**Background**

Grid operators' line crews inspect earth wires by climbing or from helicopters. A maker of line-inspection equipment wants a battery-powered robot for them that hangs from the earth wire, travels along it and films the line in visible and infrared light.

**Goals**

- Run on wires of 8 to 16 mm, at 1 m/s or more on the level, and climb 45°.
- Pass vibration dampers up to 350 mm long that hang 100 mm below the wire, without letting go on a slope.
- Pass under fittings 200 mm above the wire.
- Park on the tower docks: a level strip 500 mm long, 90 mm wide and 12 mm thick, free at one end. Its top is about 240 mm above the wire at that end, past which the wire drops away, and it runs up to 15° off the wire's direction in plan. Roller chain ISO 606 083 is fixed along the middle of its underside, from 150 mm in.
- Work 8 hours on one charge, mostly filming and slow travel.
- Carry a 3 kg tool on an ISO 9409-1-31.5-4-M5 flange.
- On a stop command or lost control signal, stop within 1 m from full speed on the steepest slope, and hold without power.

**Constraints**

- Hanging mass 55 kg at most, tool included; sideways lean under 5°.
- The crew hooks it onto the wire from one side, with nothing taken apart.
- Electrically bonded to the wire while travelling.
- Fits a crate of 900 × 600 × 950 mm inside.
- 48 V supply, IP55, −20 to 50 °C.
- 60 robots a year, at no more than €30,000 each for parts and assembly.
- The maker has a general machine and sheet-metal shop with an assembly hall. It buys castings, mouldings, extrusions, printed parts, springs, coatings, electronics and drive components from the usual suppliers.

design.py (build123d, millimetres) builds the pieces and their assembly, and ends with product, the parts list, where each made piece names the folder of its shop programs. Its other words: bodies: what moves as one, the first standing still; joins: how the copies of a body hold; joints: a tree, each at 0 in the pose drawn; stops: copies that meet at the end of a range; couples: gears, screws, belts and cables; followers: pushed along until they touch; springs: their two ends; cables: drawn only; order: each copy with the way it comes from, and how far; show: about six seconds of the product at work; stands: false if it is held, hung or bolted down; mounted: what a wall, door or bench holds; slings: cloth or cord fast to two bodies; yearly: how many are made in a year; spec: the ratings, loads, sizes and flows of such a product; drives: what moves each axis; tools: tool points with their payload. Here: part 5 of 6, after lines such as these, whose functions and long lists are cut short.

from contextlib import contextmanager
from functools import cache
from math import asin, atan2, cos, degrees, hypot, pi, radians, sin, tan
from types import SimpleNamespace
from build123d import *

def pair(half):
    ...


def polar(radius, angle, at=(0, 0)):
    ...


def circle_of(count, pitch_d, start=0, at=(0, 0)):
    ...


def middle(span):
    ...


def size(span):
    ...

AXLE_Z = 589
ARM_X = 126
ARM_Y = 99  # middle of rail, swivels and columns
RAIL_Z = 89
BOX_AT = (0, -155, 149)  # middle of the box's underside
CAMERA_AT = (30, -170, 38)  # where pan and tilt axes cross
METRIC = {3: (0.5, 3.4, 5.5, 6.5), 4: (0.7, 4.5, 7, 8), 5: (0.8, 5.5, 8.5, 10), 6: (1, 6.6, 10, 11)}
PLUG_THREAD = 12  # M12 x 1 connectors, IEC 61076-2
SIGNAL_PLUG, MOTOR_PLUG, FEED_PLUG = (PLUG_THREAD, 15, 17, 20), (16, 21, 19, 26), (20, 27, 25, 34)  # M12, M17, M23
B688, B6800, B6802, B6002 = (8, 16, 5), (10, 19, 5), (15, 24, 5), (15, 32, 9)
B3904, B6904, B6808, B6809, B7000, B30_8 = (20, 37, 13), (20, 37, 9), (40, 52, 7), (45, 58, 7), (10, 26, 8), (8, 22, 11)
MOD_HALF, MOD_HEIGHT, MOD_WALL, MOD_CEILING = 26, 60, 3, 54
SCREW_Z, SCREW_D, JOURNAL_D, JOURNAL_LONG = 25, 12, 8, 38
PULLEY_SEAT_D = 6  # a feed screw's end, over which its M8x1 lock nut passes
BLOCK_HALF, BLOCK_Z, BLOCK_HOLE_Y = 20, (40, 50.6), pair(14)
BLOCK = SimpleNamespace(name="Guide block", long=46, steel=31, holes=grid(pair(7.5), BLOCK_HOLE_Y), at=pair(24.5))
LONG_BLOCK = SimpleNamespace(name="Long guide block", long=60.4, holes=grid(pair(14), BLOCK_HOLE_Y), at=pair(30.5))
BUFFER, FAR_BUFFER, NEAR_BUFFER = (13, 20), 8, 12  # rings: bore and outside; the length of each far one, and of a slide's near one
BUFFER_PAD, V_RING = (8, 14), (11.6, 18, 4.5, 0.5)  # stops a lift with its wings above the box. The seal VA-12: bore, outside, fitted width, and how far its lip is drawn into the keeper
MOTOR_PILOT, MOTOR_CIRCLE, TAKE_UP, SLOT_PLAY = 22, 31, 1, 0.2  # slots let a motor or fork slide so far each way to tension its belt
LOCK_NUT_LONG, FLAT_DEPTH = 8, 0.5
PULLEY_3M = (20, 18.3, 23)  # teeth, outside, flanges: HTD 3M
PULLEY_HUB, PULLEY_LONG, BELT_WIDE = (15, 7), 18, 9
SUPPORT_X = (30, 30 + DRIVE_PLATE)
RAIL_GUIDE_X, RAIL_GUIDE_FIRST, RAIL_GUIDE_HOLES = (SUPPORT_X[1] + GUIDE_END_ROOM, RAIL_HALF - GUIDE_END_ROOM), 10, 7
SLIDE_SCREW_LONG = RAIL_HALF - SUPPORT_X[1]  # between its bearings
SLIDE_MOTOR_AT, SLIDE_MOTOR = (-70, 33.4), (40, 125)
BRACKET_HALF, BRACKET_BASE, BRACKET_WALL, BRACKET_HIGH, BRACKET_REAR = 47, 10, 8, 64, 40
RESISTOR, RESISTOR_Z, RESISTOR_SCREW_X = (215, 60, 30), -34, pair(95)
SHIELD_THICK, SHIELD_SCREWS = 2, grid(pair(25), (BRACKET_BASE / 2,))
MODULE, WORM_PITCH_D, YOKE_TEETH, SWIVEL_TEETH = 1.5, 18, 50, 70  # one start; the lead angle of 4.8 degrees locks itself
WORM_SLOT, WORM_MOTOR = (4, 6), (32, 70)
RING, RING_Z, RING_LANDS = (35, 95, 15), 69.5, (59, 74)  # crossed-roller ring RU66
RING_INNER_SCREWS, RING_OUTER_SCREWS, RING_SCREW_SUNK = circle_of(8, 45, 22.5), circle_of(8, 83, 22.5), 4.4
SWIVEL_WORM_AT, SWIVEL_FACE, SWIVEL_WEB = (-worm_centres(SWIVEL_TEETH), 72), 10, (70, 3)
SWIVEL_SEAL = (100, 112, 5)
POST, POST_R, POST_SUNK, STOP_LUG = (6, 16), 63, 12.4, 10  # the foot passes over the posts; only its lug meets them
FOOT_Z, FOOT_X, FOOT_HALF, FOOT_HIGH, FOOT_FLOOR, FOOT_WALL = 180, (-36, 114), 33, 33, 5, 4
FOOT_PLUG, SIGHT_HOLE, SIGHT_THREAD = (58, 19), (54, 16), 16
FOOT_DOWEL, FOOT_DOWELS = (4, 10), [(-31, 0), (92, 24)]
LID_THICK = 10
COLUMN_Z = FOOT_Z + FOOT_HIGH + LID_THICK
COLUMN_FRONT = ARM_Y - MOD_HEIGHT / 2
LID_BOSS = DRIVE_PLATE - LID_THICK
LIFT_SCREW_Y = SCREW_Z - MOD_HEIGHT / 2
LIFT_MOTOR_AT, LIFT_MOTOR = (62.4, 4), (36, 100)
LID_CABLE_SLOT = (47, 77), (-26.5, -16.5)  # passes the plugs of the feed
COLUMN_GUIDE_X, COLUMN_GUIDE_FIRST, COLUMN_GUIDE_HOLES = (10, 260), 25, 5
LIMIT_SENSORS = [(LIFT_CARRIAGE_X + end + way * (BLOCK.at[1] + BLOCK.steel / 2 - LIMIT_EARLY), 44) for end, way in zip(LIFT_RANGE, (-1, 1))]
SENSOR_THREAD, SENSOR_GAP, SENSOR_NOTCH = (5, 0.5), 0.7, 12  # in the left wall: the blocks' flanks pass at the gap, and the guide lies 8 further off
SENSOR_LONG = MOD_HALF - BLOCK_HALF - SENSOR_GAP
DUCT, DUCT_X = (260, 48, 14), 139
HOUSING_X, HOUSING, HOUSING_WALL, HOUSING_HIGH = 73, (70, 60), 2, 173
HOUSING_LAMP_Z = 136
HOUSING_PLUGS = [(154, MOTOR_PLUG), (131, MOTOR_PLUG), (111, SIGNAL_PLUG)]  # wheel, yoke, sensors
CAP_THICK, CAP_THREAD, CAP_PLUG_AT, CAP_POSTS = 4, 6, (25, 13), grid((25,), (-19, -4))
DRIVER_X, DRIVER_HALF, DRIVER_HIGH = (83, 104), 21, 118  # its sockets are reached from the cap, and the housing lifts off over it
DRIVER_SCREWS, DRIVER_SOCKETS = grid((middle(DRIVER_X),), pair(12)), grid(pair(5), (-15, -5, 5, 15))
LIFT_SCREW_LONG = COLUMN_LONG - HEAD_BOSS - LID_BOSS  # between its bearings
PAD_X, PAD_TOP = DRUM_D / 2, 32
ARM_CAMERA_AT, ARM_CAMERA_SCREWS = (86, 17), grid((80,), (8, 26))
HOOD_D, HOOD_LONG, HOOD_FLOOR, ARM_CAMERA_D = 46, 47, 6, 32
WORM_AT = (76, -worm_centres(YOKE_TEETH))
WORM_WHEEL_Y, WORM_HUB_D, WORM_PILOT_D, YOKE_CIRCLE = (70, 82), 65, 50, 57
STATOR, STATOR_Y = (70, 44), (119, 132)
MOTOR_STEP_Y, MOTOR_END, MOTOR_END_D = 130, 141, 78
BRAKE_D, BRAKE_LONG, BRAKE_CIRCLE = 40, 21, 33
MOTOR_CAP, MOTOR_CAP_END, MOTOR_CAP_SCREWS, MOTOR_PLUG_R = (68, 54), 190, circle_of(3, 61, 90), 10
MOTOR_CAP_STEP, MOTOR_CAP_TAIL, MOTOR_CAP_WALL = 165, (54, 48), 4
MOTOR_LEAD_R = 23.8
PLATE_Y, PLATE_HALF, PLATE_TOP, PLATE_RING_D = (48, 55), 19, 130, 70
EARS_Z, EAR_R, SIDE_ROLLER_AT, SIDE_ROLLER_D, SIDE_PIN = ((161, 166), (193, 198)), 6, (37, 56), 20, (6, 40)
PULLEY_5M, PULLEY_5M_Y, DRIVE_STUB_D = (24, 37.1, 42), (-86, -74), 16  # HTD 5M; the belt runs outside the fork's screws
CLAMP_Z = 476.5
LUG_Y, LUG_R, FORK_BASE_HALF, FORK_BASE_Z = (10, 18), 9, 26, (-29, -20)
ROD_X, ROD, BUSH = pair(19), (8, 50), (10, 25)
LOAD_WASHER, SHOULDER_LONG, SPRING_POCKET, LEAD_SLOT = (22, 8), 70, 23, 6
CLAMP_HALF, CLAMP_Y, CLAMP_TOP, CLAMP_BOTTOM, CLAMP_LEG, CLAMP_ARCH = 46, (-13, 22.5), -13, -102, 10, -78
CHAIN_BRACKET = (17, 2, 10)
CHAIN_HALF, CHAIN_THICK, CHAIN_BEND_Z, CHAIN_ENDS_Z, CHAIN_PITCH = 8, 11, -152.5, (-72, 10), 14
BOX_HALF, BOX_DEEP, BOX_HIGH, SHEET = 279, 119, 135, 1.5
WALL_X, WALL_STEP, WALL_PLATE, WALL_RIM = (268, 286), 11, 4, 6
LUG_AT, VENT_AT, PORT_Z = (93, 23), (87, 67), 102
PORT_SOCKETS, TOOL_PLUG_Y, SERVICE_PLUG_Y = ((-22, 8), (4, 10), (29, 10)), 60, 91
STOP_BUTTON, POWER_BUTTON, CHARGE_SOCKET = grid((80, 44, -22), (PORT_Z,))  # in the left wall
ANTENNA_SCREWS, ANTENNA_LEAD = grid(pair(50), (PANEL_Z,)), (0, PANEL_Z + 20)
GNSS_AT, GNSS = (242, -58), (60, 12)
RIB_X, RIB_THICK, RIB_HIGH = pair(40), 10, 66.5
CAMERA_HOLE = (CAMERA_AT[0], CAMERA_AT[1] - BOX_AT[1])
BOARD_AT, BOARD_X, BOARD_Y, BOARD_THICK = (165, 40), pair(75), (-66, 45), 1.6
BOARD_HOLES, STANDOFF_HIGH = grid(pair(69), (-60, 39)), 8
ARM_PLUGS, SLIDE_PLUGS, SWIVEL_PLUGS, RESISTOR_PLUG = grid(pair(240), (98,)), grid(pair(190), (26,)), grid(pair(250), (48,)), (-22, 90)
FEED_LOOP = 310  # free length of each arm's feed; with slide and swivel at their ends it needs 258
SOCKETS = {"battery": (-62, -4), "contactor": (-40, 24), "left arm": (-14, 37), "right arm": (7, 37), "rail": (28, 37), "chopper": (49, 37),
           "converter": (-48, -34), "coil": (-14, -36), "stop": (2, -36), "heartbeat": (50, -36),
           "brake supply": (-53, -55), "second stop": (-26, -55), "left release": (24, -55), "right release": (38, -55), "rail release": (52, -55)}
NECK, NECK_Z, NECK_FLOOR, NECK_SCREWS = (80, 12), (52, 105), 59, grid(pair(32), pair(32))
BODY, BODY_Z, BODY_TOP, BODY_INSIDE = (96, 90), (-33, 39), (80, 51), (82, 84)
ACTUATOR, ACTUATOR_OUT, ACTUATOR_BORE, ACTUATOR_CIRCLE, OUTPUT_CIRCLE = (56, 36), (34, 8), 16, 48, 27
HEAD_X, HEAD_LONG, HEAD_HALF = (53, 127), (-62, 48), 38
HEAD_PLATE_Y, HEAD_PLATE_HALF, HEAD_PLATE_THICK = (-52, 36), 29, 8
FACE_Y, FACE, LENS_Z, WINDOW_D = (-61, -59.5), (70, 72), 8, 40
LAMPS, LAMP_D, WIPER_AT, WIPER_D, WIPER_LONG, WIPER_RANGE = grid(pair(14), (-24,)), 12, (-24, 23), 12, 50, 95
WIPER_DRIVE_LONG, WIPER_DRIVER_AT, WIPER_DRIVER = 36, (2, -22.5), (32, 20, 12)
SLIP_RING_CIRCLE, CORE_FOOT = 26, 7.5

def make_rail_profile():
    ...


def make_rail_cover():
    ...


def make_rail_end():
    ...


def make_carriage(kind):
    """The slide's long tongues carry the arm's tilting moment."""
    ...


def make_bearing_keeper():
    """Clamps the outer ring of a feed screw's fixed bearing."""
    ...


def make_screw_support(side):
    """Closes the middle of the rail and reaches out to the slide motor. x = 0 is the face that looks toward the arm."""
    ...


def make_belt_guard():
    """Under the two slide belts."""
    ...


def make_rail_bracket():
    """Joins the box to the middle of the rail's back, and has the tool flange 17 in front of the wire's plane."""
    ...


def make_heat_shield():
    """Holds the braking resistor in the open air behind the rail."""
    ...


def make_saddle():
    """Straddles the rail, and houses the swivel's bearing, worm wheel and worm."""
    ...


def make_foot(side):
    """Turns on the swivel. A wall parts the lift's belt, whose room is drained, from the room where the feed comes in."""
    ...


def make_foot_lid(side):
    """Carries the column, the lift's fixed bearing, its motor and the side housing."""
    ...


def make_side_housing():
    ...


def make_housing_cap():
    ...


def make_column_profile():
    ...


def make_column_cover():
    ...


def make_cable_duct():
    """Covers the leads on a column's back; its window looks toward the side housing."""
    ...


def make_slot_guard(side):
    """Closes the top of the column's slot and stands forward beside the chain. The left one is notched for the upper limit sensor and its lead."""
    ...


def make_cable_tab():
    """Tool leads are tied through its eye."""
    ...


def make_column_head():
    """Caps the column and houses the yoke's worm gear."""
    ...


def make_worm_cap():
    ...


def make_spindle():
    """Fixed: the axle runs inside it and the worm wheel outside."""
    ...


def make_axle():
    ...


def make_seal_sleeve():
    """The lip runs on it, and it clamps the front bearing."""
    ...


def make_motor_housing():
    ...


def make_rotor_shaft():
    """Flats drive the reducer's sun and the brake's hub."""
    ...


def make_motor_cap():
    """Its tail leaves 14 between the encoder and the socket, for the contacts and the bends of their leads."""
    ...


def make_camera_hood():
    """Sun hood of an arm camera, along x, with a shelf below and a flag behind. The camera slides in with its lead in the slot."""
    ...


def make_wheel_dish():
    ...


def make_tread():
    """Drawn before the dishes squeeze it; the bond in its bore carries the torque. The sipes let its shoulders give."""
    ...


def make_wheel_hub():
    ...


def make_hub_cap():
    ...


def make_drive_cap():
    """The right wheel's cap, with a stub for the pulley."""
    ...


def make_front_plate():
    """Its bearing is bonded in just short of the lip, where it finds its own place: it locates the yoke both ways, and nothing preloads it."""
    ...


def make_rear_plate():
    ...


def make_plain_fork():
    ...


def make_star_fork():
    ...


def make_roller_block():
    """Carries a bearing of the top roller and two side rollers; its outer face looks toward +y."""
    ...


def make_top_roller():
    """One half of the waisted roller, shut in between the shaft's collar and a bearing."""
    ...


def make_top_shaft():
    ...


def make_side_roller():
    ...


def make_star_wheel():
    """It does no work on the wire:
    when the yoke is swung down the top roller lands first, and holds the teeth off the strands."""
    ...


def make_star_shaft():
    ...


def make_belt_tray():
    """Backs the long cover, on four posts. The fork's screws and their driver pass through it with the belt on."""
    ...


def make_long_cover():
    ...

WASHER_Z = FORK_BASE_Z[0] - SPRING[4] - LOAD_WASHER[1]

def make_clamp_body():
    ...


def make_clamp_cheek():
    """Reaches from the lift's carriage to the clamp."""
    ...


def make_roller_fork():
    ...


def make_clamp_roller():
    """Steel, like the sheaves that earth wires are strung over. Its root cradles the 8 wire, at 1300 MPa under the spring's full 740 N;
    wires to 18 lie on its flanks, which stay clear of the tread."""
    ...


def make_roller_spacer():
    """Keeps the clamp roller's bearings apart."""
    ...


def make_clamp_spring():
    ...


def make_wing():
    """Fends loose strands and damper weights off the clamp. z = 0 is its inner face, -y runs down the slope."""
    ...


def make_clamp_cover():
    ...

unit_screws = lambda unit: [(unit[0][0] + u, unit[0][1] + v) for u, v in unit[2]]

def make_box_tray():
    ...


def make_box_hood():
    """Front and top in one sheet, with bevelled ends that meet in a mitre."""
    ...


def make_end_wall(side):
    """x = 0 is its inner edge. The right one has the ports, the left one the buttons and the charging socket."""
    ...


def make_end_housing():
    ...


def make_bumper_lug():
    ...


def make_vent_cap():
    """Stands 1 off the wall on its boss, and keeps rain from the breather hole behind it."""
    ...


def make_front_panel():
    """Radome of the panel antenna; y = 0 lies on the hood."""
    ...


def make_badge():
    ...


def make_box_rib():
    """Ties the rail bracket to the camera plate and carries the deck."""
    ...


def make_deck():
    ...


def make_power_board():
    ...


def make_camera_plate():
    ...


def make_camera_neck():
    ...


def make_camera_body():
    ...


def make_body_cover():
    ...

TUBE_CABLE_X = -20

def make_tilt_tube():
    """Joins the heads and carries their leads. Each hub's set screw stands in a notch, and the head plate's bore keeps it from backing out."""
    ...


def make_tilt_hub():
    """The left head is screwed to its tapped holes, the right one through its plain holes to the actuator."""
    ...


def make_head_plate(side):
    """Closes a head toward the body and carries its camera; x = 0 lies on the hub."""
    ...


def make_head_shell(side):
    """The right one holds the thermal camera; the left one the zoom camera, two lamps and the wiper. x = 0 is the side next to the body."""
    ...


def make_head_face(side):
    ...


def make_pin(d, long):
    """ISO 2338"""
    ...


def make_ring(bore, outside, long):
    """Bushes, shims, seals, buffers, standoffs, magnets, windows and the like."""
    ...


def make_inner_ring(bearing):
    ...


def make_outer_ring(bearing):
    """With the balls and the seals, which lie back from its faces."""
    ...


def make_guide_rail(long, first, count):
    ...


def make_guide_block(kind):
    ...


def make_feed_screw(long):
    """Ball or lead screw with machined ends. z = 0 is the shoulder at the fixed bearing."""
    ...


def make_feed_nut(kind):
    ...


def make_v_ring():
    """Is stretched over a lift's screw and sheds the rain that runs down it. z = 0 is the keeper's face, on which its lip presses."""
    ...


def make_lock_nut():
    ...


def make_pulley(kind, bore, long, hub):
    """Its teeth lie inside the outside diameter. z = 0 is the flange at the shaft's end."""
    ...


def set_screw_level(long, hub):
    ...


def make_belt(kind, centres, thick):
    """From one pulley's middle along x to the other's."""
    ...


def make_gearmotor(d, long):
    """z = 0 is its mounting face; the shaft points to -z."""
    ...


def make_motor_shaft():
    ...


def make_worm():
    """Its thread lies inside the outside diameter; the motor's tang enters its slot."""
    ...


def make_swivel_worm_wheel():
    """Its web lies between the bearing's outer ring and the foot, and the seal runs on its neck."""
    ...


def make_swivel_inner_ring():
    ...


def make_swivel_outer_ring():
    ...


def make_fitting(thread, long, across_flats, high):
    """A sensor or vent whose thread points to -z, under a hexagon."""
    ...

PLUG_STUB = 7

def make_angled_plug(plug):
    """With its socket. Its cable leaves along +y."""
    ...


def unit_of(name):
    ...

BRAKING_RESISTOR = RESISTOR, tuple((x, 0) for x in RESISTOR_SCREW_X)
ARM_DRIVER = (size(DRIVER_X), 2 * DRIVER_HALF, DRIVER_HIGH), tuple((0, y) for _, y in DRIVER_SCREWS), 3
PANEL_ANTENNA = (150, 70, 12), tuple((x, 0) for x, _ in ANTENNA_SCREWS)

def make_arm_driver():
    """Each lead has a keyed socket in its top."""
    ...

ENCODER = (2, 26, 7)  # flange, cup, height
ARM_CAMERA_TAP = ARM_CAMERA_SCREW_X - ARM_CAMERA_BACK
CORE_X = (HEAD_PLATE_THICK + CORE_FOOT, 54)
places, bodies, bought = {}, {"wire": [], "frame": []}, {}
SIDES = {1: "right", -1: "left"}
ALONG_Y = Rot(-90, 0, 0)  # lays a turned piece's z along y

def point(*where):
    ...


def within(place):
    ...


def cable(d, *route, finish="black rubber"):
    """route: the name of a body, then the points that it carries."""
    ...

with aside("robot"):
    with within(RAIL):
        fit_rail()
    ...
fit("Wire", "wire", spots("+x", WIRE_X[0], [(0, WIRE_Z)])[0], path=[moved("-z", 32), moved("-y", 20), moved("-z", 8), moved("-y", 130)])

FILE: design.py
# ================================================================ cables
def wire_box():
    def socket(name, high=22):
        x, y = BOARD_AT[0] + SOCKETS[name][0], BOARD_AT[1] + SOCKETS[name][1]
        return [(x, y, RIB_HIGH + STANDOFF_HIGH + BOARD_THICK + z) for z in (0, high)]

    def inside(d, *route, **look):
        cable(d, "frame", *route, **look)

    stub, (arm_x, arm_z) = BOX_DEEP - PLUG_STUB, ARM_PLUGS[1]
    inside(8, *socket("battery", 18), (80, 28, 120), (40, 10, 120), (-45, 8, 116), (-70, 8, 95), (-70, 8, 79.5), finish="red rubber")
    inside(8, *socket("contactor", 18), (100, 62, 114), (55, 55, 106), (20, 55, 104), finish="red rubber")
    inside(3, *socket("coil", 12), (135, 12, 100), (60, 33, 92), (20, 35, 90))
    inside(3, *socket("stop"), (140, -4, 119), (-60, -4, 122), (-170, 44, 120), (-236, 78, 104), (28 - WALL_X[1], *STOP_BUTTON))
    inside(3, (24 - WALL_X[1], *POWER_BUTTON), (-246, 42, PORT_Z), (-232, 26, 95), (-230, 22, 79.5))
    inside(4, (10 - WALL_X[1], *CHARGE_SOCKET), (-256, -22, PORT_Z), (-241, -22, 95), (-238, -22, 79.5), finish="red rubber")
    inside(7, *socket("left arm", 15), (120, 92, 110), (0, 94, 108), (-150, 68, 106), (-215, 68, 100), (2 - arm_x, 90, arm_z), (-arm_x, stub, arm_z))
    inside(7, *socket("right arm", 15), (186, 60, 112), (220, 62, 108), (arm_x - 2, 88, arm_z + 1), (arm_x, stub, arm_z))
    inside(6, *socket("rail", 24), (165, 86, 121), (90, 84, 120), (70, 95, 80), (70, 95, 50), (90, 62, 20), (120, 55, 16))
    inside(5, *socket("chopper", 26), (185, 70, 126), (150, 73, 128), (0, 88, 126), (-120, 60, 112), (-180, 58, 60), (-180, 58, 21.5))
    inside(5, (-214, 62, 21.5), (-212, 64, 50), (-170, 80, 84), (-60, 80, 90), (-30, 88, 90), (RESISTOR_PLUG[0], stub, RESISTOR_PLUG[1]))
    inside(4, *socket("converter"), (117, -25, 116), (117, -60, 105), (117, -62, 93))
    inside(3, *socket("heartbeat", 20), (211, -12, 108), (196, -33, 100), (160, -36, 90), (94, -32, 88), (77, -24, 72), (82, -20, 50), (104, -18, 42), (128, -18, 42))
    # The release line
    inside(4, *socket("brake supply", 18), (109, -26, 109), (103, -50, 109), (100, -62, 93))
    inside(3, *socket("second stop", 26), (122, -13, 121), (90, -12, 125), (-60, -10, 124), (-172, 39, 121), (-238, 74, 104), (28 - WALL_X[1], STOP_BUTTON[0] - 4, STOP_BUTTON[1]))
    inside(3, *socket("left release", 28), (172, -4, 124), (140, 8, 127), (60, 30, 127), (-150, 58, 114), (-222, 64, 106), (-arm_x - 3, 90, arm_z + 5), (-arm_x - 4, stub, arm_z + 4))
    inside(3, *socket("right release", 24), (215, -6, 116), (238, 30, 114), (arm_x + 4, 80, arm_z + 5), (arm_x + 4, stub, arm_z + 4))
    inside(3, *socket("rail release", 12), (232, -12, 101), (256, 2, 92), (268, 16, 70), (260, 28, 42), (225, 37, 26), (190, 38, 24))
    # The resistor's thermal switch and the battery's CAN
    inside(3, (RESISTOR_PLUG[0] + 3, stub, RESISTOR_PLUG[1] - 3), (-20, 98, 85), (-28, 76, 79), (-28, 20, 79), (-8, -6, 80), (8, -9, 69), (15, -10, 48), (36, -12, 41), (80, -13, 38), (128, -13, 36))
    inside(3, (-52, -33, 30), (128, -33, 28))
    inside(4, (66, -46, 86), (66, -34, 82), (66, -27, 66), (78, -38, 40), (104, -48, 29), (128, -50, 28))
    inside(3, (128, -30, 36), (96, -31, 40), (77, -32, 54), (77, -34, 72), (98, -40, 81), (184, -36, 80), (205, -40, 80), (210, -52, 80))
    inside(3, (128, -24, 22), (70, -24, 34), (30, -20, 38), (12, -15, 62), (5, -28, 80), (0, -48, 80))
    inside(4, (128, -8, 20), (70, -2, 28), (30, 2, 34), (-10, 40, 35), (-40, 60, 35), (-56, 66, 22), (-68, 68, 18))
    inside(4, (160, 5, 16), (160, 20, 16))
    inside(3, (-100, 56, 25.5), (-100, 52, 80), (-85, 10, 104), (-20, -70, 106), (0, -100, 94), (0, -BOX_DEEP, ANTENNA_LEAD[1]))
    inside(3, (232, -66, 88), (238, -60, 112), (*GNSS_AT, BOX_HIGH))
    inside(3, (244, 2, 44), (258, 16, 46), (269, 40, 58), (267, 60, 76), (254, 80, 88), (arm_x + 5, 98, arm_z - 4), (arm_x + 4, stub, arm_z - 4))
    inside(3, (140, 5, 42), (134, 25, 43), (100, 45, 43), (40, 62, 42), (-40, 72, 42), (-130, 76, 46), (-208, 84, 78), (7 - arm_x, 98, arm_z - 6), (4 - arm_x, stub, arm_z - 4))
    inside(6, (178, 90, 18), (186, 100, 24), (190, stub, 26))
    inside(6, (120, 80, 20), (80, 78, 33), (0, 80, 36), (-100, 88, 36), (-175, 88, 30), (-190, stub, 26))
    inside(5, (190, 70, 24), (222, 76, 34), (240, 90, 45), (250, stub, 48))
    inside(5, (120, 70, 28), (80, 68, 36), (0, 69, 34), (-100, 70, 42), (-200, 76, 44), (-242, 88, 47), (-250, stub, 48))
    for k, (y, end) in enumerate([(y, 276) for y, _ in PORT_SOCKETS] + [(TOOL_PLUG_Y, 280), (SERVICE_PLUG_Y, 280)]):
        inside(3, (244, 5 * k - 22, 30), (262, 8 * k - 20, 42), (266, (y + 8 * k - 20) / 2, 66), (262, y, 92), (end, y, PORT_Z))
    neck = CAMERA_AT[2] + NECK_FLOOR + ACTUATOR[1] - BOX_AT[2]
    x, y = CAMERA_HOLE
    inside(5, (128, -36, 14), (80, -20, 24), (45, y, 26), (x, y, 8), (x, y, neck + 2))
    inside(2, (128, -42, 14), (80, -28, 16), (42, y - 8, 16), (x, y - 8, 0), (x, y - 13, neck + 6), (x, y - 21, neck))


def wire_rail(side):
    slide, arm, rear = f"{SIDES[side]} slide", f"{SIDES[side]} arm", BOX_AT[1] + BOX_DEEP
    sided = lambda *points: [(side * x, y, z) for x, y, z in points]
    *_, out, aside = MOTOR_PLUG
    x, z = SLIDE_PLUGS[1][0], BOX_AT[2] + SLIDE_PLUGS[1][1] - aside
    end, y, level = SUPPORT_X[1] + SLIDE_MOTOR[1], ARM_Y + SLIDE_MOTOR_AT[0], RAIL_Z + SLIDE_MOTOR_AT[1]
    cable(6, "frame", *sided((x, rear + out, z), (x + 8, rear + out + 3, z - 18), (x + 20, y - 22, level), (x + 2, y, level), (end, y, level)))
    # Both loops roll as the arm slides
    x, z = SWIVEL_PLUGS[1][0] - aside, BOX_AT[2] + SWIVEL_PLUGS[1][1]
    y, level = ARM_Y + SWIVEL_WORM_AT[0] - WORM_MOTOR[0] / 2, RAIL_Z + SWIVEL_WORM_AT[1]
    cable(5, "frame", *sided((x, rear + out, z), (140, rear + out, z), (112, rear + out + 4, z - 5), (102, -2, 179), (114, 10, level + 4)),
          slide, *sided((150, y - 9, level), (208, y - 10, level), (228, y, level)))
    *_, out, aside = FEED_PLUG
    box = Vector(ARM_PLUGS[1][0] - aside, rear + out, BOX_AT[2] + ARM_PLUGS[1][1])
    foot = Vector(ARM_X + FOOT_PLUG[0] - aside, ARM_Y - FOOT_HALF - out, FOOT_Z + FOOT_PLUG[1])
    across = Vector(0, box.Y - foot.Y, box.Z - foot.Z) / 2
    centre = (box + foot) / 2 - Vector((FEED_LOOP - pi * across.length) / 2, 0, 0)
    bend = [centre + across * u - Vector(across.length * v, 0, 0) for u, v in (polar(1, angle) for angle in range(0, 181, 30))]
    straight = Vector(20, 0, 0)
    cable(10, "frame", *sided(box, bend[0] + straight, *bend), arm, *sided(bend[-1] + straight, foot))


def wire_resistor():
    *_, out, aside = SIGNAL_PLUG
    x, y, z = RESISTOR_PLUG[0], BOX_AT[1] + BOX_DEEP + out, BOX_AT[2] + RESISTOR_PLUG[1] - aside
    over, top = RAIL_Z + MOD_HEIGHT + BRACKET_BASE + 4, RAIL_Z + MOD_HEIGHT + RESISTOR_Z + RESISTOR[1] / 2
    back = ARM_Y + BRACKET_REAR + SHIELD_THICK + RESISTOR[2] / 2
    cable(5, "frame", (x, y, z), (x, y + 2, z - 25), (x + 6, y + 28, over + 4), (-12, 60, over), (-12, back - 22, over + 2), (-12, back - 4, over - 4), (-12, back, top))  # heat-proof


def wire_arm(side):
    """From the top of the foot's lid."""
    arm, lift = f"{SIDES[side]} arm", f"{SIDES[side]} lift"
    top = LID_BOSS + DRIVER_HIGH - 1
    sockets = [(middle(DRIVER_X) + x, y) for x, y in DRIVER_SOCKETS]

    def inside(d, socket, *route, **look):
        x, y = sockets[socket]
        cable(d, arm, *[(side * u, v, w) for u, v, w in (*route, (x - 9, y, top + 17), (x - 1, y, top + 11), (x, y, top))], **look)

    # The feed rises in its own room of the foot: plus, minus, the 24 V with CAN and earth, Ethernet, and the release line
    level, lane = FOOT_PLUG[1] - FOOT_HIGH - LID_THICK, middle(LID_CABLE_SLOT[1])
    for dx, dz, x, d, socket, finish in ((-5, -2, 51, 3.5, 0, "red rubber"), (-1, -5, 55, 3.5, 0, "black rubber"), (-1, 5, 59, 4, 2, "black rubber"), (4, 3, 64, 4, 5, "black rubber"),
                                         (5, -2, 68, 3, 4, "black rubber")):
        inside(d, socket, (FOOT_PLUG[0] + dx, PLUG_STUB - FOOT_HALF, level + dz), (FOOT_PLUG[0] + dx, lane - 1, level + dz + 5), (x, lane, -2), (x, lane, 20), (x, lane, 100), (x + 4, lane + 4, top + 4), finish=finish)
    inside(4, 3, (*LIFT_MOTOR_AT, LID_BOSS + LIFT_MOTOR[1]), (62, 5, top - 3), (68, 10, top + 13))
    inside(1.5, 5, (HOUSING_X, -20, HOUSING_LAMP_Z), (75, -14, top + 18))
    x = HOUSING_X + side * CAP_PLUG_AT[0]
    cable(3, arm, *[(side * u, v, w) for u, v, w in ((x, CAP_PLUG_AT[1], HOUSING_HIGH + CAP_THICK - 6), (x, 12, 160), (98, 6, top + 15), (*sockets[6], top))])
    exits = []
    bows = ([(75, 9, 153), (82, -1, 145), (87, -4.5, 133)],
            [(71, 8, 134), (73, 1, 147), (84, 4, 158), (95, 11, 151), (98, 14.5, 135)],
            [(70, 8, 114), (67, -2, 126), (72, -6, 142), (85, -2, 150), (96, 3.5, 139)])
    for (z, (*_, out, aside)), d, socket, bow in zip(HOUSING_PLUGS, (7, 4, 4), (1, 7, 6), bows):
        cable(d, arm, *[(side * u, v, w) for u, v, w in ((HOUSING_X, HOUSING[1] / 2 - PLUG_STUB, z), *bow, (*sockets[socket], top))])
        exits.append((side * (HOUSING_X - aside), HOUSING[1] / 2 + out, z))
    wheel, yoke, sensors = ([at, (at[0] - 12 * side, *at[1:])] for at in exits)
    axle, clamp = AXLE_Z - COLUMN_Z, CLAMP_Z - COLUMN_Z
    cap = MOTOR_CAP_END + MOTOR_PLUG[2] - ARM_Y
    cable(7, arm, *wheel, (18 * side, 41, 155), (6 * side, 37.5, 163), (-9.5, 37.8, 190), (-9.5, 37.8, 240), (-9.5, 37.8, 272), (-19, 50, 300), (-46, 76, 320),
          (-58, cap - 10, 340), (-44, cap - 1, axle - MOTOR_PLUG_R - 2), (-MOTOR_PLUG[3], cap, axle - MOTOR_PLUG_R))
    cable(5, arm, *yoke, (16 * side, 39, 135), (2 * side, 38, 147), (-15.5, 38, 190), (-16, 38, 240), (-16.5, 38, 272), (-32, 41, 288), (-64, 32, 298),
          (-100, 10, axle + WORM_AT[1] - 4), (-104, WORM_AT[0] + WORM_MOTOR[0] / 2 - ARM_Y, axle + WORM_AT[1]))
    entry = [*sensors, (20 * side, 37, 112), (8 * side, 34, 116)]
    cable(4, arm, *entry, (5, 33, 150), (11, 35, 200), (11, 36, 268), (8, 34, 292), (12, 26, 309), (36, 14, 322), (51, 12, 345), (57, 19, 372),
          (PAD_X + 12, 13, axle + ARM_CAMERA_AT[1]), (PAD_X + 12, 3, axle + ARM_CAMERA_AT[1]))
    for (z, back), way in zip(LIMIT_SENSORS, (1, -1)):
        end, x, y = DUCT_X - way * DUCT[0] / 2, -MOD_HALF - 2, back - MOD_HEIGHT / 2
        cable(2, arm, *entry, (-7, 32, 116 - 20 * way), (-14, 32, end + 50 * way), (-14, 32, end + 10 * way), *[(u, 32, v) for u, v in (polar(7, -way * angle, (x + 7, end + way)) for angle in range(0, 181, 45))],
              (x, 31, z - 6 * way), (x, y + 11, z - way), (x, y + 3.5, z))
    # In the motor cap: the phases with earth, the brake and the encoder
    with within(Pos(0, -ARM_Y, axle) * ALONG_Y):
        contacts, past = MOTOR_CAP_END - PLUG_STUB, (BRAKE_D + MOTOR_CAP_TAIL[1]) / 4
        cable(3.5, arm, (0, MOTOR_LEAD_R, STATOR_Y[1]), (0, MOTOR_LEAD_R, MOTOR_END + 2), (0, past, MOTOR_CAP_STEP - 7), (0, past, MOTOR_CAP_STEP), (0, past - 3.5, contacts - 9), (0, MOTOR_PLUG_R + 4, contacts))
        cable(2, arm, (*polar(BRAKE_D / 2, 165), MOTOR_END + 6), (*polar(past + 1, 145), MOTOR_END + 12), (*polar(past, 135), MOTOR_CAP_STEP), (-8, 12, contacts - 8), (-4, MOTOR_PLUG_R, contacts))
        cable(3, arm, (3, 4, MOTOR_END + BRAKE_LONG + ENCODER[2]), (3, MOTOR_PLUG_R - 2, contacts))
    with within(Pos(0, -ARM_Y, clamp)):
        front, rear = CLAMP_Y[1] + CHAIN_BRACKET[1] + CHAIN_THICK / 2, COLUMN_FRONT - CHAIN_BRACKET[1] - CHAIN_THICK / 2
        route = [point(*p) for p in ((-20, 134.5, 18), (-31, 133, 26), (-35, 110, 24), (-34, 70, 16), (-22, 58, 16), (-6, 60, 16), (0, rear, 6), (0, rear, -24))]
        bend = [point(0, *polar((rear - front) / 2, -angle, (middle((front, rear)), CHAIN_BEND_Z))) for angle in range(0, 181, 30)]
        washer = [point(*p) for p in ((0, front, -94), (0, front, -70), (0, front - 5, -61), (0, 19, -64), (0, 18, WASHER_Z + 10), (0, LOAD_WASHER[0] / 2, WASHER_Z + 4))]
    cable(2, arm, *entry, (-10, 33, 150), (-20, 33, 200), (-20.3, 33, 250), *route, lift, *bend, *washer)


def wire_camera():
    rotor = NECK_FLOOR + ACTUATOR[1] - 40
    for side in SIDES:
        entry = TUBE_CABLE_X - 12 * side
        cable(3, "pan", (2 * side, 0, rotor), (2 * side - 2, 2, 40), (-16, 18, 26), "tilt", (entry - 2 * side, 13, 3), (entry + 6 * side, 3.5, 0), (entry + 22 * side, 0, 0), (side * (HEAD_X[0] + CORE_X[0]), 0, 0))
    cable(2, "pan", (0, -3, rotor), (-3, -3, 40), (-4, -3, 26), (BODY_INSIDE[0] / 2 - ACTUATOR[1], -3, 19))
    centre, rear = -middle(HEAD_X), FACE_Y[1] - SHEET + 9
    for x, z in LAMPS:
        cable(2, "tilt", (centre + x, rear, z), (centre + x, rear + 6, z + 1), (centre + x, rear + 13, z + 6), (centre + x, rear + 14, LENS_Z - 20))
    x, z = centre + WIPER_AT[0], WIPER_AT[1]
    (long, wide, _), (y, level), back, plate = WIPER_DRIVER, WIPER_DRIVER_AT, FACE_Y[1] + WIPER_DRIVE_LONG, -HEAD_X[0] - HEAD_PLATE_THICK
    cable(3, "tilt", (x, back, z), (x - 1, back + 10, z - 3), (x - 2, back + 18, z - 14), (x - 1, y - 2, level + 14), (x + 8, y, level + 2.5), (plate - long, y, level))
    x = plate - long + 8
    cable(3, "tilt", (x, y - wide / 2, level), (x, y - wide / 2 - 8, level + 3), (x, y - wide / 2 - 13, LENS_Z - 20))


with within(Pos(BOX_AT)):
    wire_box()
with within(Pos(CAMERA_AT)):
    wire_camera()
wire_resistor()
for side in SIDES:
    wire_rail(side)
    with within(Pos(side * ARM_X, ARM_Y, COLUMN_Z)):
        wire_arm(side)


# ================================================================ materials and bought parts
ALLOY, PROFILE, SHEET_ALLOY, NYLON, ACETAL = "aluminium 6061-T6", "aluminium 6063-T6", "aluminium 5052-H32", "PA12", "acetal (POM)"
ANODISED, DARK, LIGHT, WHITE = "#343638 anodised aluminium", "#343638 paint", "#c9cacb paint", "#dcdcde paint"

MADE = {
    (PROFILE, ANODISED): ["Rail profile", "Rail cover", "Column profile", "Column cover", "Side housing"],
    (ALLOY, ANODISED): ["Rail end", "Slide carriage", "Lift carriage", "Screw support right", "Screw support left", "Rail bracket", "Saddle", "Foot right", "Foot left", "Foot lid right", "Foot lid left", "Housing cap", "Slot guard", "Notched slot guard", "Cable tab",
                    "Column head", "Worm cap", "Spindle", "Motor housing", "Motor cap", "Wheel dish", "Wheel hub", "Hub cap", "Drive cap", "Front plate", "Rear plate", "Plain fork", "Star fork",
                    "Roller block", "Top shaft", "Clamp body", "Clamp cheek", "Roller fork", "Camera plate"],
    (ALLOY, LIGHT): ["End wall right", "End wall left", "End housing", "Bumper lug", "Vent cap", "Head plate right", "Head plate left"],
    (ALLOY, "aluminium"): ["Box rib", "Tilt tube", "Tilt hub", "Roller spacer"],
    (SHEET_ALLOY, ANODISED): ["Head face right", "Head face left"],
    (SHEET_ALLOY, LIGHT): ["Box tray", "Box hood"],
    (SHEET_ALLOY, "aluminium"): ["Deck"],
    ("alloy steel 42CrMo4", "blackened steel"): ["Axle"],
    ("stainless steel 303", "stainless steel"): ["Rotor shaft", "Seal sleeve"],
    ("stainless steel 303", "blackened steel"): ["Star shaft"],
    ("stainless steel 304", "stainless steel"): ["Bearing keeper", "Heat shield"],
    ("structural steel S355", DARK): ["Wing"],
    ("wear steel 450 HB", "blackened steel"): ["Star wheel", "Clamp roller"],
    ("spring steel", "zinc steel"): ["Clamp spring"],
    ("TPU", "#262626 plastic"): ["Tread"],  # cast polyurethane of 95 Shore A, filled with carbon so that it conducts
    (ACETAL, "#b4b850 plastic"): ["Top roller"],
    (ACETAL, "#dcc81e plastic"): ["Side roller"],
    (NYLON, WHITE): ["Long cover", "Clamp cover", "Cable duct", "Front panel", "Badge", "Camera neck", "Camera body", "Body cover", "Head shell right", "Head shell left"],
    (NYLON, DARK): ["Belt guard", "Belt tray", "Camera hood"],
    ("FR4", "green plastic"): ["Power board"],
}


def thread(male, d, start, end, pitch=None, at=(0, 0)):
    return {"male": male, "d": d, "pitch": pitch or METRIC[d][0], "from": [*at, start], "to": [*at, end]}


def tapped(m, points, start, end):
    return [thread(False, m, start, end, at=p) for p in points]


def buy(pieces, name, material, finish, grams, threads=None):
    """pieces: one name, or the fixed and the moving parts of a unit, with their grams in turn. The threads are the first one's."""
    names, weights = ([pieces], [grams]) if isinstance(pieces, str) else (pieces, grams)
    for k, (piece, weight) in enumerate(zip(names, weights)):
        bought[piece] = {"bought": name, "material": material, "finish": finish, "grams": weight, **({"threads": threads} if threads and not k else {})}


PINS = {"Swivel post": POST, "Foot dowel": FOOT_DOWEL, "Side pin": SIDE_PIN, "Guide rod": ROD}
RINGS = lambda name: [f"Bearing {name} inner", f"Bearing {name} outer"]
bought.update({piece: {"bought": f"ISO2338 {d}x{long}", "finish": "stainless steel"} for piece, (d, long) in PINS.items()})
bought.update({piece: {"bought": name} for piece, name in {"Clinch nut M3": "CLINCH M3", "Clinch nut M4": "CLINCH M4", "Standoff": "STANDOFF M3x8", "Insert M4": "INSERT M4x8", "Magnet": "MAGNET 6x3", "Status lamp": "LED 5", "Wiper seal": "ORING 4x1"}.items()})
STEEL, BLACK, CASE = ("steel", "steel"), ("steel", "blackened steel"), ("aluminium", "#2c2c2e paint")
PLUG, RUBBER = ("brass", "#2c2c2e paint"), ("rubber NBR", "black rubber")
MOTOR_TAPS = tapped(3, circle_of(4, MOTOR_CIRCLE), 0, 6)
buy(RINGS("3904"), "double-row angular-contact ball bearing 3904-2RS, 20 x 37 x 13", *STEEL, (18, 33))
buy(RINGS("688"), "sealed ball bearing 688-2RS, 8 x 16 x 5", *STEEL, (1.4, 2.6))
buy(RINGS("6800"), "sealed ball bearing 6800-2RS, 10 x 19 x 5", *STEEL, (2, 3.5))
buy(RINGS("6802"), "sealed ball bearing 6802-2RS, 15 x 24 x 5", *STEEL, (3, 4.5))
buy(RINGS("6002"), "sealed ball bearing 6002-2RS, 15 x 32 x 9", *STEEL, (11, 20))
buy(RINGS("6904"), "sealed ball bearing 6904-2RS, 20 x 37 x 9", *STEEL, (13, 24))
buy(RINGS("6808"), "sealed ball bearing 6808-2RS, 40 x 52 x 7", *STEEL, (13, 20))
buy(RINGS("6809"), "sealed ball bearing 6809-2RS, 45 x 58 x 7", *STEEL, (16, 24))
buy(RINGS("7000"), "angular-contact ball bearing 7000, 10 x 26 x 8", *STEEL, (6, 13))
buy(RINGS("30/8"), "stainless double-row angular-contact ball bearing 30/8-2RS, 8 x 22 x 11", *STEEL, (6, 14))
buy(["Swivel inner ring", "Swivel outer ring"], "sealed crossed-roller bearing RU66, 35 x 95 x 15", *STEEL, (200, 420), tapped(4, RING_INNER_SCREWS, 0, RING[2]))
# No catalogue lists these two sets: a gear maker cuts them to this design's sizes, and their teeth aren't drawn
for name, teeth, grams, threads in ("Yoke", YOKE_TEETH, 370, tapped(4, circle_of(6, YOKE_CIRCLE, 30), PLATE_Y[1], PLATE_Y[1] + 11)), ("Swivel", SWIVEL_TEETH, 280, None):
    buy([f"{name} worm wheel", f"{name} worm"], f"worm reducer set, module 1.5, {teeth}:1: throated bronze wheel, hardened and ground worm, hub and ends machined", "phosphor bronze", "bronze", (grams, 95), threads)
    bought[f"{name} worm"].update(material="steel", finish="steel")
buy("Worm shim", "shim ring DIN 988 19 x 26, 0.1 to 0.5 as measured", *STEEL, 0.6)
buy("Earthing ring", "shaft earthing ring with carbon fibres 24 x 37 x 6", "aluminium", "aluminium", 8)
buy("Rail guide", "stainless miniature guide rail MGW12, 324 long, drilled to order at a pitch of 50", *STEEL, 455)
buy("Column guide", "stainless miniature guide rail MGW12, 250 long, drilled to order at a pitch of 50", *STEEL, 350)
for sizes, name, grams in (BLOCK, "MGW12C", 71), (LONG_BLOCK, "MGW12H", 103):
    buy(sizes.name, f"stainless miniature guide block {name}", *STEEL, grams, tapped(3, sizes.holes, BLOCK_Z[0], BLOCK_Z[0] + 4))
LOCK_NUT_THREAD = [thread(True, JOURNAL_D, -B30_8[2] - LOCK_NUT_LONG - 1, 1 - B30_8[2], 1)]
buy(["Slide screw", "Slide nut"], "stainless ball screw 12 x 5 with compact square-flanged nut and wipers, ends machined", *STEEL, (295, 85), LOCK_NUT_THREAD)
buy(["Lift screw", "Lift nut"], "stainless lead screw Tr12x3 with flanged bronze nut, ends and a plain land for the seal machined", *STEEL, (200, 85), LOCK_NUT_THREAD)
buy("Lock nut", "bearing lock nut M8x1", *BLACK, 8, [thread(False, JOURNAL_D, 0, LOCK_NUT_LONG, 1)])
for long in FAR_BUFFER, NEAR_BUFFER:
    buy(f"Buffer {long}", f"polyurethane ring buffer 13 x 20 x {long}", "TPU", "black rubber", long / 4)
buy("Buffer pad", "polyurethane buffer 8 x 14", "TPU", "black rubber", 0.8)
buy("V-ring", "V-ring seal VA-12", *RUBBER, 0.5)
for piece, name, long, hub, (teeth, outside, _), bore, grams in (("Pulley 3M", "3M", PULLEY_LONG, PULLEY_HUB[1], PULLEY_3M, JOURNAL_D, 9), ("Pulley 5M bore 10", "5M", size(PULLEY_5M_Y), 0, PULLEY_5M, B6800[0], 31),
                                                                 ("Pulley 3M bore 6", "3M", PULLEY_LONG, PULLEY_HUB[1], PULLEY_3M, PULLEY_SEAT_D, 10),
                                                                 ("Pulley 5M bore 16", "5M", size(PULLEY_5M_Y), 0, PULLEY_5M, DRIVE_STUB_D, 27)):
    level = set_screw_level(long, hub)
    buy(piece, f"toothed pulley HTD {name}, {teeth} teeth, bore {bore}", "aluminium", "aluminium", grams,
        [{"male": False, "d": 4, "pitch": 0.7, "from": [(PULLEY_HUB[0] if hub else outside) / 2, 0, level], "to": [bore / 2, 0, level]}])
buy("Slide belt", "toothed belt HTD 201-3M-9", "rubber CR", "black rubber", 5)
buy("Lift belt", "toothed belt HTD 186-3M-9", "rubber CR", "black rubber", 5)
buy("Star belt", "toothed belt HTD 410-5M-9", "rubber CR", "black rubber", 13)
buy(["Slide motor", "Slide motor shaft"], "brushless gear motor 48 V 80 W, 5:1, with multi-turn absolute encoder and power-off brake 24 V 5 W", *CASE, (560, 20), MOTOR_TAPS)
buy(["Lift motor", "Lift motor shaft"], "brushless gear motor 48 V 40 W, 14:1, with multi-turn absolute encoder", *CASE, (400, 20), MOTOR_TAPS)
buy(["Worm motor", "Worm motor tang"], "brushless gear motor 48 V 50 W, two planetary stages of 30:1 in all, 1.4 N m rated and 2.3 peak, with multi-turn absolute encoder", *CASE, (250, 8))
buy(["Wheel stator", "Wheel rotor"], "frameless brushless motor 70 x 13, 48 V 300 W, 0.66 N m", "steel", "copper", (215, 110))
buy(["Reducer", "Reducer output", "Reducer sun"], "planetary reducer 60, 20:1, 25 N m", *STEEL, (380, 50, 10))
buy(["Brake", "Brake hub"], "permanent-magnet power-off brake 24 V 8 W, 1 N m", *STEEL, (150, 20))
buy("Encoder", "magnetic encoder 5 V, 14 bit", "PBT-GF30", "black plastic", 9)
# The lip seals are drawn as fitted: free, they are 0.2 larger outside and their lips 1 smaller
buy("Axle seal", "rotary shaft lip seal 25 x 33 x 4", *RUBBER, 3)
buy("Yoke seal", "rotary shaft lip seal 65 x 75 x 5", *RUBBER, 10)
buy("Swivel seal", "rotary shaft lip seal 100 x 112 x 5", *RUBBER, 16)
buy("Output seal", "rotary shaft lip seal 34 x 41 x 4", *RUBBER, 3)
buy("Stop pin", "hardened dowel pin ISO 8734 6 x 14", *STEEL, 3)
buy("Key", "parallel key DIN 6885 A 6 x 6 x 32", *STEEL, 9)
buy("Limit sensor", "short flush inductive proximity sensor M5x0.5 with side lead, 24 V, range 1.5, IP67", *BLACK, 3, [thread(True, SENSOR_THREAD[0], 0, -SENSOR_LONG, SENSOR_THREAD[1])])
buy("Vent plug", "membrane vent plug M12x1", "PA6", "black plastic", 2, [thread(True, PLUG_THREAD, 0, -6, 1)])
buy("Sight plug", "blanking plug M16x1", "PA6", "black plastic", 3, [thread(True, SIGHT_THREAD, 0, -6, 1)])
for piece, plug, name, grams in (
        ("Feed plug", FEED_PLUG, "M23 hybrid socket with angled plug: 4 contacts and earth of 30 A, 4 for signals, 4 for Ethernet", 110),
        ("Wheel plug", MOTOR_PLUG, "M17 motor socket with angled plug, key 1: 3 contacts and earth of 14 A, 5 for signals", 50),
        ("Slide plug", MOTOR_PLUG, "M17 motor socket with angled plug, key 2: 3 contacts and earth of 14 A, 5 for signals", 50),
        ("Worm motor plug", MOTOR_PLUG, "M17 motor socket with angled plug, key 3: 3 contacts and earth of 14 A, 5 for signals", 50),
        ("Sensor plug", SIGNAL_PLUG, "M12 socket with angled plug, A-coded: 12 contacts of 1.5 A", 25),
        ("Resistor plug", SIGNAL_PLUG, "M12 socket with angled plug, T-coded: 4 contacts of 12 A", 25)):
    buy(piece, f"{name}, IP67", *PLUG, grams, [thread(True, plug[0], 0, -PLUG_STUB, 1)])
buy("Service plug", "M12 panel socket with straight plug, IP67", *PLUG, 28, [thread(True, PLUG_THREAD, 0, -6, 1)])
buy("Tool plug", "M16 panel socket with straight plug, IP67", *PLUG, 40, [thread(True, 16, 0, -6, 1)])
buy("Port M8", "flush panel socket M8x1, IP67", *PLUG, 3, [thread(True, 8, 0, -WALL_PLATE, 1)])
buy("Port M10", "flush panel socket M10x1, IP67", *PLUG, 5, [thread(True, 10, 0, -WALL_PLATE, 1)])
for m in 12, 16, 20:
    buy(f"Panel nut M{m}", f"panel nut M{m}x1", "brass", "nickel", m / 5, [thread(False, m, 0, 3, 1)])
buy("Stop button", "emergency stop button 16 mm, 2 NC, IP65", "PA6", "red plastic", 22, [thread(True, 16, 0, -10, 1)])
buy("Power button", "flush latching push button 16 mm, 60 V 1 A, IP67", *STEEL, 14, [thread(True, 16, 0, -10, 1)])
buy("Charging socket", "flush charging socket M16x1, 63 V 8 A, IP67", *PLUG, 12, [thread(True, 16, 0, -WALL_PLATE, 1)])
buy("Vent membrane", "self-adhesive vent membrane 10 on a polyester carrier", "PET", "white plastic", 0.1)
buy("Tool post", "locating pin 8 x 24 with M6 thread", *BLACK, 9, [thread(True, 6, 0, -CAP_THREAD)])
buy("Arm driver", "three-axis servo driver 48 V, 15 A peak an axis, CAN, with 24 V logic supply, safe torque off, separately fed brake output, sensor inputs and Ethernet coupler", *CASE, 230, tapped(3, ARM_DRIVER[1], 0, 8))
buy("Arm camera", "Ethernet camera module 24 V 2 W, IP67", "aluminium", "#141416 plastic", 35,
    [{"male": False, "d": 3, "pitch": 0.5, "from": [0, y, ARM_CAMERA_TAP], "to": [0, end, ARM_CAMERA_TAP]} for y, end in zip(pair(ARM_CAMERA_D / 2), pair(ARM_CAMERA_D / 2 - 6))])
buy(["Guide roller stud", "Guide roller"], "stud-type track roller 30 x 20, M6", *BLACK, (18, 45), [thread(True, 6, 0, -12)])
buy("Bush", "polymer plain bush 8 x 10 x 25", "PTFE", "grey plastic", 1)
buy("Shim", "shim ring DIN 988 8 x 11 x 1", *STEEL, 0.4)
buy("Load washer", "load washer 22 x 8, 1 kN, with 24 V amplifier in its lead", *STEEL, 18)
buy("Shoulder screw", "shoulder screw ISO 7379 6 x 70, M5", *BLACK, 20, [thread(True, 5, -SHOULDER_LONG, -SHOULDER_LONG - size(FORK_BASE_Z))])
buy("Roller pin", "stainless slotted shoulder screw 8 x 28, M6, with low head and nylon patch", *STEEL, 14, [thread(True, 6, -sum(LUG_Y), -2 * LUG_Y[1])])
buy("Cable chain", "cable chain 11 x 16, radius 15, with end brackets", "PA6", "black plastic", 35)
buy("Deck spacer", "hexagon spacer M4 x 65", "aluminium", "aluminium", 7, [thread(False, 4, 0, 65)])
buy("End gasket", "self-adhesive foam strip 5 x 2", "foam", "black rubber", 1)
buy("Housing gasket", "foam frame gasket 70 x 60 x 1.4", "foam", "black rubber", 0.2)
buy("Grommet", "cable grommet for a 25 hole", *RUBBER, 2)
buy("Rear gasket", "self-adhesive foam strip 15 x 1.4", "foam", "black rubber", 2)
buy("Front gasket", "self-adhesive foam strip 5 x 3", "foam", "black rubber", 2)
for piece, name, finish, grams in (
        ("Battery", "lithium-ion pack 48 V 14 Ah 672 Wh, 40 A, 60 A peak, with management board, thermistor, CAN, switch input and charging lead", "blue plastic", 3900),
        ("Computer", "edge computer 12 V 20 W, passively cooled, with Ethernet switch, CAN and digital inputs and outputs", "#2c2c2e paint", 650),
        ("Rail driver", "four-axis servo driver 48 V, 8 A peak an axis, CAN, with 24 V logic supply, safe torque off and separately fed brake outputs", "#2c2c2e paint", 230),
        ("Radio", "radio modem 12 V 5 W", "aluminium", 110),
        ("Brake chopper", "brake chopper 56 V 10 A", "aluminium", 50),
        ("Contactor", "DC contactor 48 V 50 A, coil 48 V 2 W", "black plastic", 180),
        ("Inclinometer", "two-axis inclinometer 12 V 0.5 W, CAN", "aluminium", 60),
        ("Converter", "isolated DC-DC converter 48 V to 24 V, 12 V and 5 V, 150 W", "aluminium", 220),
        ("Receiver", "RTK positioning receiver 5 V 1 W", "aluminium", 70)):
    buy(piece, name, "aluminium", finish, grams, tapped(4, unit_of(piece)[1], 0, 8))
buy("Braking resistor", "braking resistor 6.8 ohm 300 W in aluminium case, IP65, with thermal switch", "aluminium", "aluminium", 480, tapped(4, BRAKING_RESISTOR[1], 0, 8))
buy("Panel antenna", "panel antenna 2.4 GHz", "ABS", "white plastic", 90, tapped(4, PANEL_ANTENNA[1], 0, 8))
buy("Positioning antenna", "GNSS patch antenna 60 x 60 x 12", "ASA", "#aeb0b2 plastic", 70)
buy(["Actuator", "Actuator output"], "hollow-shaft servo actuator 24 V 15 W, strain wave 50:1, with driver and absolute encoder", *CASE, (240, 40),
    tapped(3, circle_of(4, ACTUATOR_CIRCLE, 45), 0, 7) + tapped(3, circle_of(2, SLIP_RING_CIRCLE), ACTUATOR[1], ACTUATOR[1] - 7))
bought["Actuator output"]["threads"] = tapped(3, circle_of(4, OUTPUT_CIRCLE, 45), -ACTUATOR_OUT[1], 10 - ACTUATOR_OUT[1])
buy(["Slip ring", "Slip ring rotor"], "capsule slip ring, 12 ways of 2 A with Ethernet", "PA6", "black plastic", (14, 4))
buy("Zoom camera", "zoom camera block 12 V 4 W, Ethernet, with serial port and switched 12 V outputs", *CASE, 190)
buy("Thermal camera", "thermal camera core 12 V 2 W, Ethernet", *CASE, 140)
buy("Zoom window", "coated glass window 40 x 1.5", "glass", "#3a3d42 plastic", 5)
buy("Thermal window", "germanium window 27 x 1.5", "glass", "#8f9450 plastic", 4)
buy("Lens bezel", "lens retaining ring 40 x 27", "aluminium", "#141416 plastic", 3)
buy("Lamp", "sealed LED spot lamp 12 V 1 W", "PC", "white plastic", 2)
buy(["Wiper drive", "Wiper shaft"], "micro gear motor 12 V 1 W, 0.1 N m, with absolute angle sensor on its output", *STEEL, (15, 1))
buy("Wiper driver", "DC motor position driver 12 V 1 A: reversing H-bridge with current limit, angle sensor input and serial port", "PA6", "black plastic", 10)
buy("Wiper arm", "camera wiper arm 50", "PA6", "black plastic", 2)
buy("Wiper blade", "wiper lip 3 x 2, cut to length", "rubber EPDM", "black rubber", 0.1)
buy("Wire", "steel earth wire 8 mm", "steel", "zinc steel", 480)

if __name__ == "__main__":
    assembly = Compound(children=[
        *[at * make_rail_profile() for at in places["Rail profile"]],  # Rail profile
        *[at * make_screw_support(1) for at in places["Screw support right"]],  # Screw support right
        *[at * make_bearing_keeper() for at in places["Bearing keeper"]],  # Bearing keeper
        *[at * make_carriage("Slide") for at in places["Slide carriage"]],  # Slide carriage
        *[at * make_carriage("Lift") for at in places["Lift carriage"]],  # Lift carriage
        *[at * make_rail_end() for at in places["Rail end"]],  # Rail end
        *[at * make_screw_support(-1) for at in places["Screw support left"]],  # Screw support left
        *[at * make_rail_bracket() for at in places["Rail bracket"]],  # Rail bracket
        *[at * make_heat_shield() for at in places["Heat shield"]],  # Heat shield
        *[at * make_belt_guard() for at in places["Belt guard"]],  # Belt guard
        *[at * make_saddle() for at in places["Saddle"]],  # Saddle
        *[at * make_foot(1) for at in places["Foot right"]],  # Foot right
        *[at * make_foot(-1) for at in places["Foot left"]],  # Foot left
        *[at * make_column_profile() for at in places["Column profile"]],  # Column profile
        *[at * make_foot_lid(1) for at in places["Foot lid right"]],  # Foot lid right
        *[at * make_column_head() for at in places["Column head"]],  # Column head
        *[at * make_column_cover() for at in places["Column cover"]],  # Column cover
        *[at * make_slot_guard(1) for at in places["Slot guard"]],  # Slot guard
        *[at * make_slot_guard(-1) for at in places["Notched slot guard"]],  # Notched slot guard
        *[at * make_clamp_body() for at in places["Clamp body"]],  # Clamp body
        *[at * make_clamp_spring() for at in places["Clamp spring"]],  # Clamp spring
        *[at * make_roller_fork() for at in places["Roller fork"]],  # Roller fork
        *[at * make_clamp_roller() for at in places["Clamp roller"]],  # Clamp roller
        *[at * make_roller_spacer() for at in places["Roller spacer"]],  # Roller spacer
        *[at * make_wing() for at in places["Wing"]],  # Wing
        *[at * make_clamp_cover() for at in places["Clamp cover"]],  # Clamp cover
        *[at * make_clamp_cheek() for at in places["Clamp cheek"]],  # Clamp cheek
        *[at * make_spindle() for at in places["Spindle"]],  # Spindle
        *[at * make_axle() for at in places["Axle"]],  # Axle
        *[at * make_seal_sleeve() for at in places["Seal sleeve"]],  # Seal sleeve
        *[at * make_motor_housing() for at in places["Motor housing"]],  # Motor housing
        *[at * make_rotor_shaft() for at in places["Rotor shaft"]],  # Rotor shaft
        *[at * make_motor_cap() for at in places["Motor cap"]],  # Motor cap
        *[at * make_worm_cap() for at in places["Worm cap"]],  # Worm cap
        *[at * make_camera_hood() for at in places["Camera hood"]],  # Camera hood
        *[at * make_rear_plate() for at in places["Rear plate"]],  # Rear plate
        *[at * make_wheel_hub() for at in places["Wheel hub"]],  # Wheel hub
        *[at * make_wheel_dish() for at in places["Wheel dish"]],  # Wheel dish
        *[at * make_tread() for at in places["Tread"]],  # Tread
        *[at * make_front_plate() for at in places["Front plate"]],  # Front plate
        *[at * make_drive_cap() for at in places["Drive cap"]],  # Drive cap
        *[at * make_star_wheel() for at in places["Star wheel"]],  # Star wheel
        *[at * make_star_fork() for at in places["Star fork"]],  # Star fork
        *[at * make_star_shaft() for at in places["Star shaft"]],  # Star shaft
        *[at * make_top_shaft() for at in places["Top shaft"]],  # Top shaft
        *[at * make_top_roller() for at in places["Top roller"]],  # Top roller
        *[at * make_roller_block() for at in places["Roller block"]],  # Roller block
        *[at * make_side_roller() for at in places["Side roller"]],  # Side roller
        *[at * make_belt_tray() for at in places["Belt tray"]],  # Belt tray
        *[at * make_long_cover() for at in places["Long cover"]],  # Long cover
        *[at * make_cable_tab() for at in places["Cable tab"]],  # Cable tab
        *[at * make_cable_duct() for at in places["Cable duct"]],  # Cable duct
        *[at * make_side_housing() for at in places["Side housing"]],  # Side housing
        *[at * make_housing_cap() for at in places["Housing cap"]],  # Housing cap
        *[at * make_foot_lid(-1) for at in places["Foot lid left"]],  # Foot lid left
        *[at * make_hub_cap() for at in places["Hub cap"]],  # Hub cap
        *[at * make_plain_fork() for at in places["Plain fork"]],  # Plain fork
        *[at * make_rail_cover() for at in places["Rail cover"]],  # Rail cover
        *[at * make_box_tray() for at in places["Box tray"]],  # Box tray
        *[at * make_box_rib() for at in places["Box rib"]],  # Box rib
        *[at * make_end_wall(1) for at in places["End wall right"]],  # End wall right
        *[at * make_end_housing() for at in places["End housing"]],  # End housing
        *[at * make_bumper_lug() for at in places["Bumper lug"]],  # Bumper lug
        *[at * make_vent_cap() for at in places["Vent cap"]],  # Vent cap
        *[at * make_end_wall(-1) for at in places["End wall left"]],  # End wall left
        *[at * make_deck() for at in places["Deck"]],  # Deck
        *[at * make_power_board() for at in places["Power board"]],  # Power board
        *[at * make_camera_neck() for at in places["Camera neck"]],  # Camera neck
        *[at * make_camera_body() for at in places["Camera body"]],  # Camera body
        *[at * make_tilt_tube() for at in places["Tilt tube"]],  # Tilt tube
        *[at * make_tilt_hub() for at in places["Tilt hub"]],  # Tilt hub
        *[at * make_head_plate(1) for at in places["Head plate right"]],  # Head plate right
        *[at * make_head_shell(1) for at in places["Head shell right"]],  # Head shell right
        *[at * make_head_face(1) for at in places["Head face right"]],  # Head face right
        *[at * make_head_plate(-1) for at in places["Head plate left"]],  # Head plate left
        *[at * make_head_shell(-1) for at in places["Head shell left"]],  # Head shell left
        *[at * make_head_face(-1) for at in places["Head face left"]],  # Head face left
        *[at * make_body_cover() for at in places["Body cover"]],  # Body cover
        *[at * make_camera_plate() for at in places["Camera plate"]],  # Camera plate
        *[at * make_box_hood() for at in places["Box hood"]],  # Box hood
        *[at * make_badge() for at in places["Badge"]],  # Badge
        *[at * make_front_panel() for at in places["Front panel"]],  # Front panel
        *[at * make_guide_rail(size(RAIL_GUIDE_X), RAIL_GUIDE_FIRST, RAIL_GUIDE_HOLES) for at in places["Rail guide"]],  # Rail guide
        *[at * make_guide_block("Slide") for at in places["Long guide block"]],  # Long guide block
        *[at * make_guide_block("Lift") for at in places["Guide block"]],  # Guide block
        *[at * make_inner_ring(B30_8) for at in places["Bearing 30/8 inner"]],  # Bearing 30/8 inner
        *[at * make_outer_ring(B30_8) for at in places["Bearing 30/8 outer"]],  # Bearing 30/8 outer
        *[at * make_feed_screw(SLIDE_SCREW_LONG) for at in places["Slide screw"]],  # Slide screw
        *[at * make_feed_nut("Slide") for at in places["Slide nut"]],  # Slide nut
        *[at * make_ring(*BUFFER, FAR_BUFFER) for at in places["Buffer 8"]],  # Buffer 8
        *[at * make_ring(*BUFFER, NEAR_BUFFER) for at in places["Buffer 12"]],  # Buffer 12
        *[at * make_ring(0, *BUFFER_PAD) for at in places["Buffer pad"]],  # Buffer pad
        *[at * make_v_ring() for at in places["V-ring"]],  # V-ring
        *[at * make_lock_nut() for at in places["Lock nut"]],  # Lock nut
        *[at * make_gearmotor(*SLIDE_MOTOR) for at in places["Slide motor"]],  # Slide motor
        *[at * make_motor_shaft() for at in places["Slide motor shaft"]],  # Slide motor shaft
        *[at * make_pulley(PULLEY_3M, JOURNAL_D, PULLEY_LONG, PULLEY_HUB[1]) for at in places["Pulley 3M"]],  # Pulley 3M
        *[at * make_pulley(PULLEY_3M, PULLEY_SEAT_D, PULLEY_LONG, PULLEY_HUB[1]) for at in places["Pulley 3M bore 6"]],  # Pulley 3M bore 6
        *[at * make_belt(PULLEY_3M, hypot(SLIDE_MOTOR_AT[0], SLIDE_MOTOR_AT[1] - SCREW_Z), 1.3) for at in places["Slide belt"]],  # Slide belt
        *[at * make_inner_ring(B688) for at in places["Bearing 688 inner"]],  # Bearing 688 inner
        *[at * make_outer_ring(B688) for at in places["Bearing 688 outer"]],  # Bearing 688 outer
        *[at * make_ring(0, 6, 3) for at in places["Magnet"]],  # Magnet
        *[at * make_pin(*PINS["Swivel post"]) for at in places["Swivel post"]],  # Swivel post
        *[at * make_swivel_outer_ring() for at in places["Swivel outer ring"]],  # Swivel outer ring
        *[at * make_swivel_inner_ring() for at in places["Swivel inner ring"]],  # Swivel inner ring
        *[at * make_swivel_worm_wheel() for at in places["Swivel worm wheel"]],  # Swivel worm wheel
        *[at * make_worm() for at in places["Swivel worm"]],  # Swivel worm
        *[at * make_ring(*SWIVEL_SEAL) for at in places["Swivel seal"]],  # Swivel seal
        *[at * make_pin(*PINS["Foot dowel"]) for at in places["Foot dowel"]],  # Foot dowel
        *[at * make_angled_plug(FEED_PLUG) for at in places["Feed plug"]],  # Feed plug
        *[at * make_angled_plug(MOTOR_PLUG) for at in places["Wheel plug"]],  # Wheel plug
        *[at * make_angled_plug(MOTOR_PLUG) for at in places["Slide plug"]],  # Slide plug
        *[at * make_angled_plug(MOTOR_PLUG) for at in places["Worm motor plug"]],  # Worm motor plug
        *[at * make_angled_plug(SIGNAL_PLUG) for at in places["Sensor plug"]],  # Sensor plug
        *[at * make_angled_plug(SIGNAL_PLUG) for at in places["Resistor plug"]],  # Resistor plug
        *[at * make_fitting(PLUG_THREAD, 6, 15, 5) for at in places["Vent plug"]],  # Vent plug
        *[at * make_fitting(SIGHT_THREAD, 6, 19, 4) for at in places["Sight plug"]],  # Sight plug
        *[at * make_guide_rail(size(COLUMN_GUIDE_X), COLUMN_GUIDE_FIRST, COLUMN_GUIDE_HOLES) for at in places["Column guide"]],  # Column guide
        *[at * make_feed_screw(LIFT_SCREW_LONG) for at in places["Lift screw"]],  # Lift screw
        *[at * make_feed_nut("Lift") for at in places["Lift nut"]],  # Lift nut
        *[at * make_gearmotor(*LIFT_MOTOR) for at in places["Lift motor"]],  # Lift motor
        *[at * make_motor_shaft() for at in places["Lift motor shaft"]],  # Lift motor shaft
        *[at * make_belt(PULLEY_3M, hypot(LIFT_MOTOR_AT[0], LIFT_MOTOR_AT[1] - LIFT_SCREW_Y), 1.3) for at in places["Lift belt"]],  # Lift belt
        *[at * make_arm_driver() for at in places["Arm driver"]],  # Arm driver
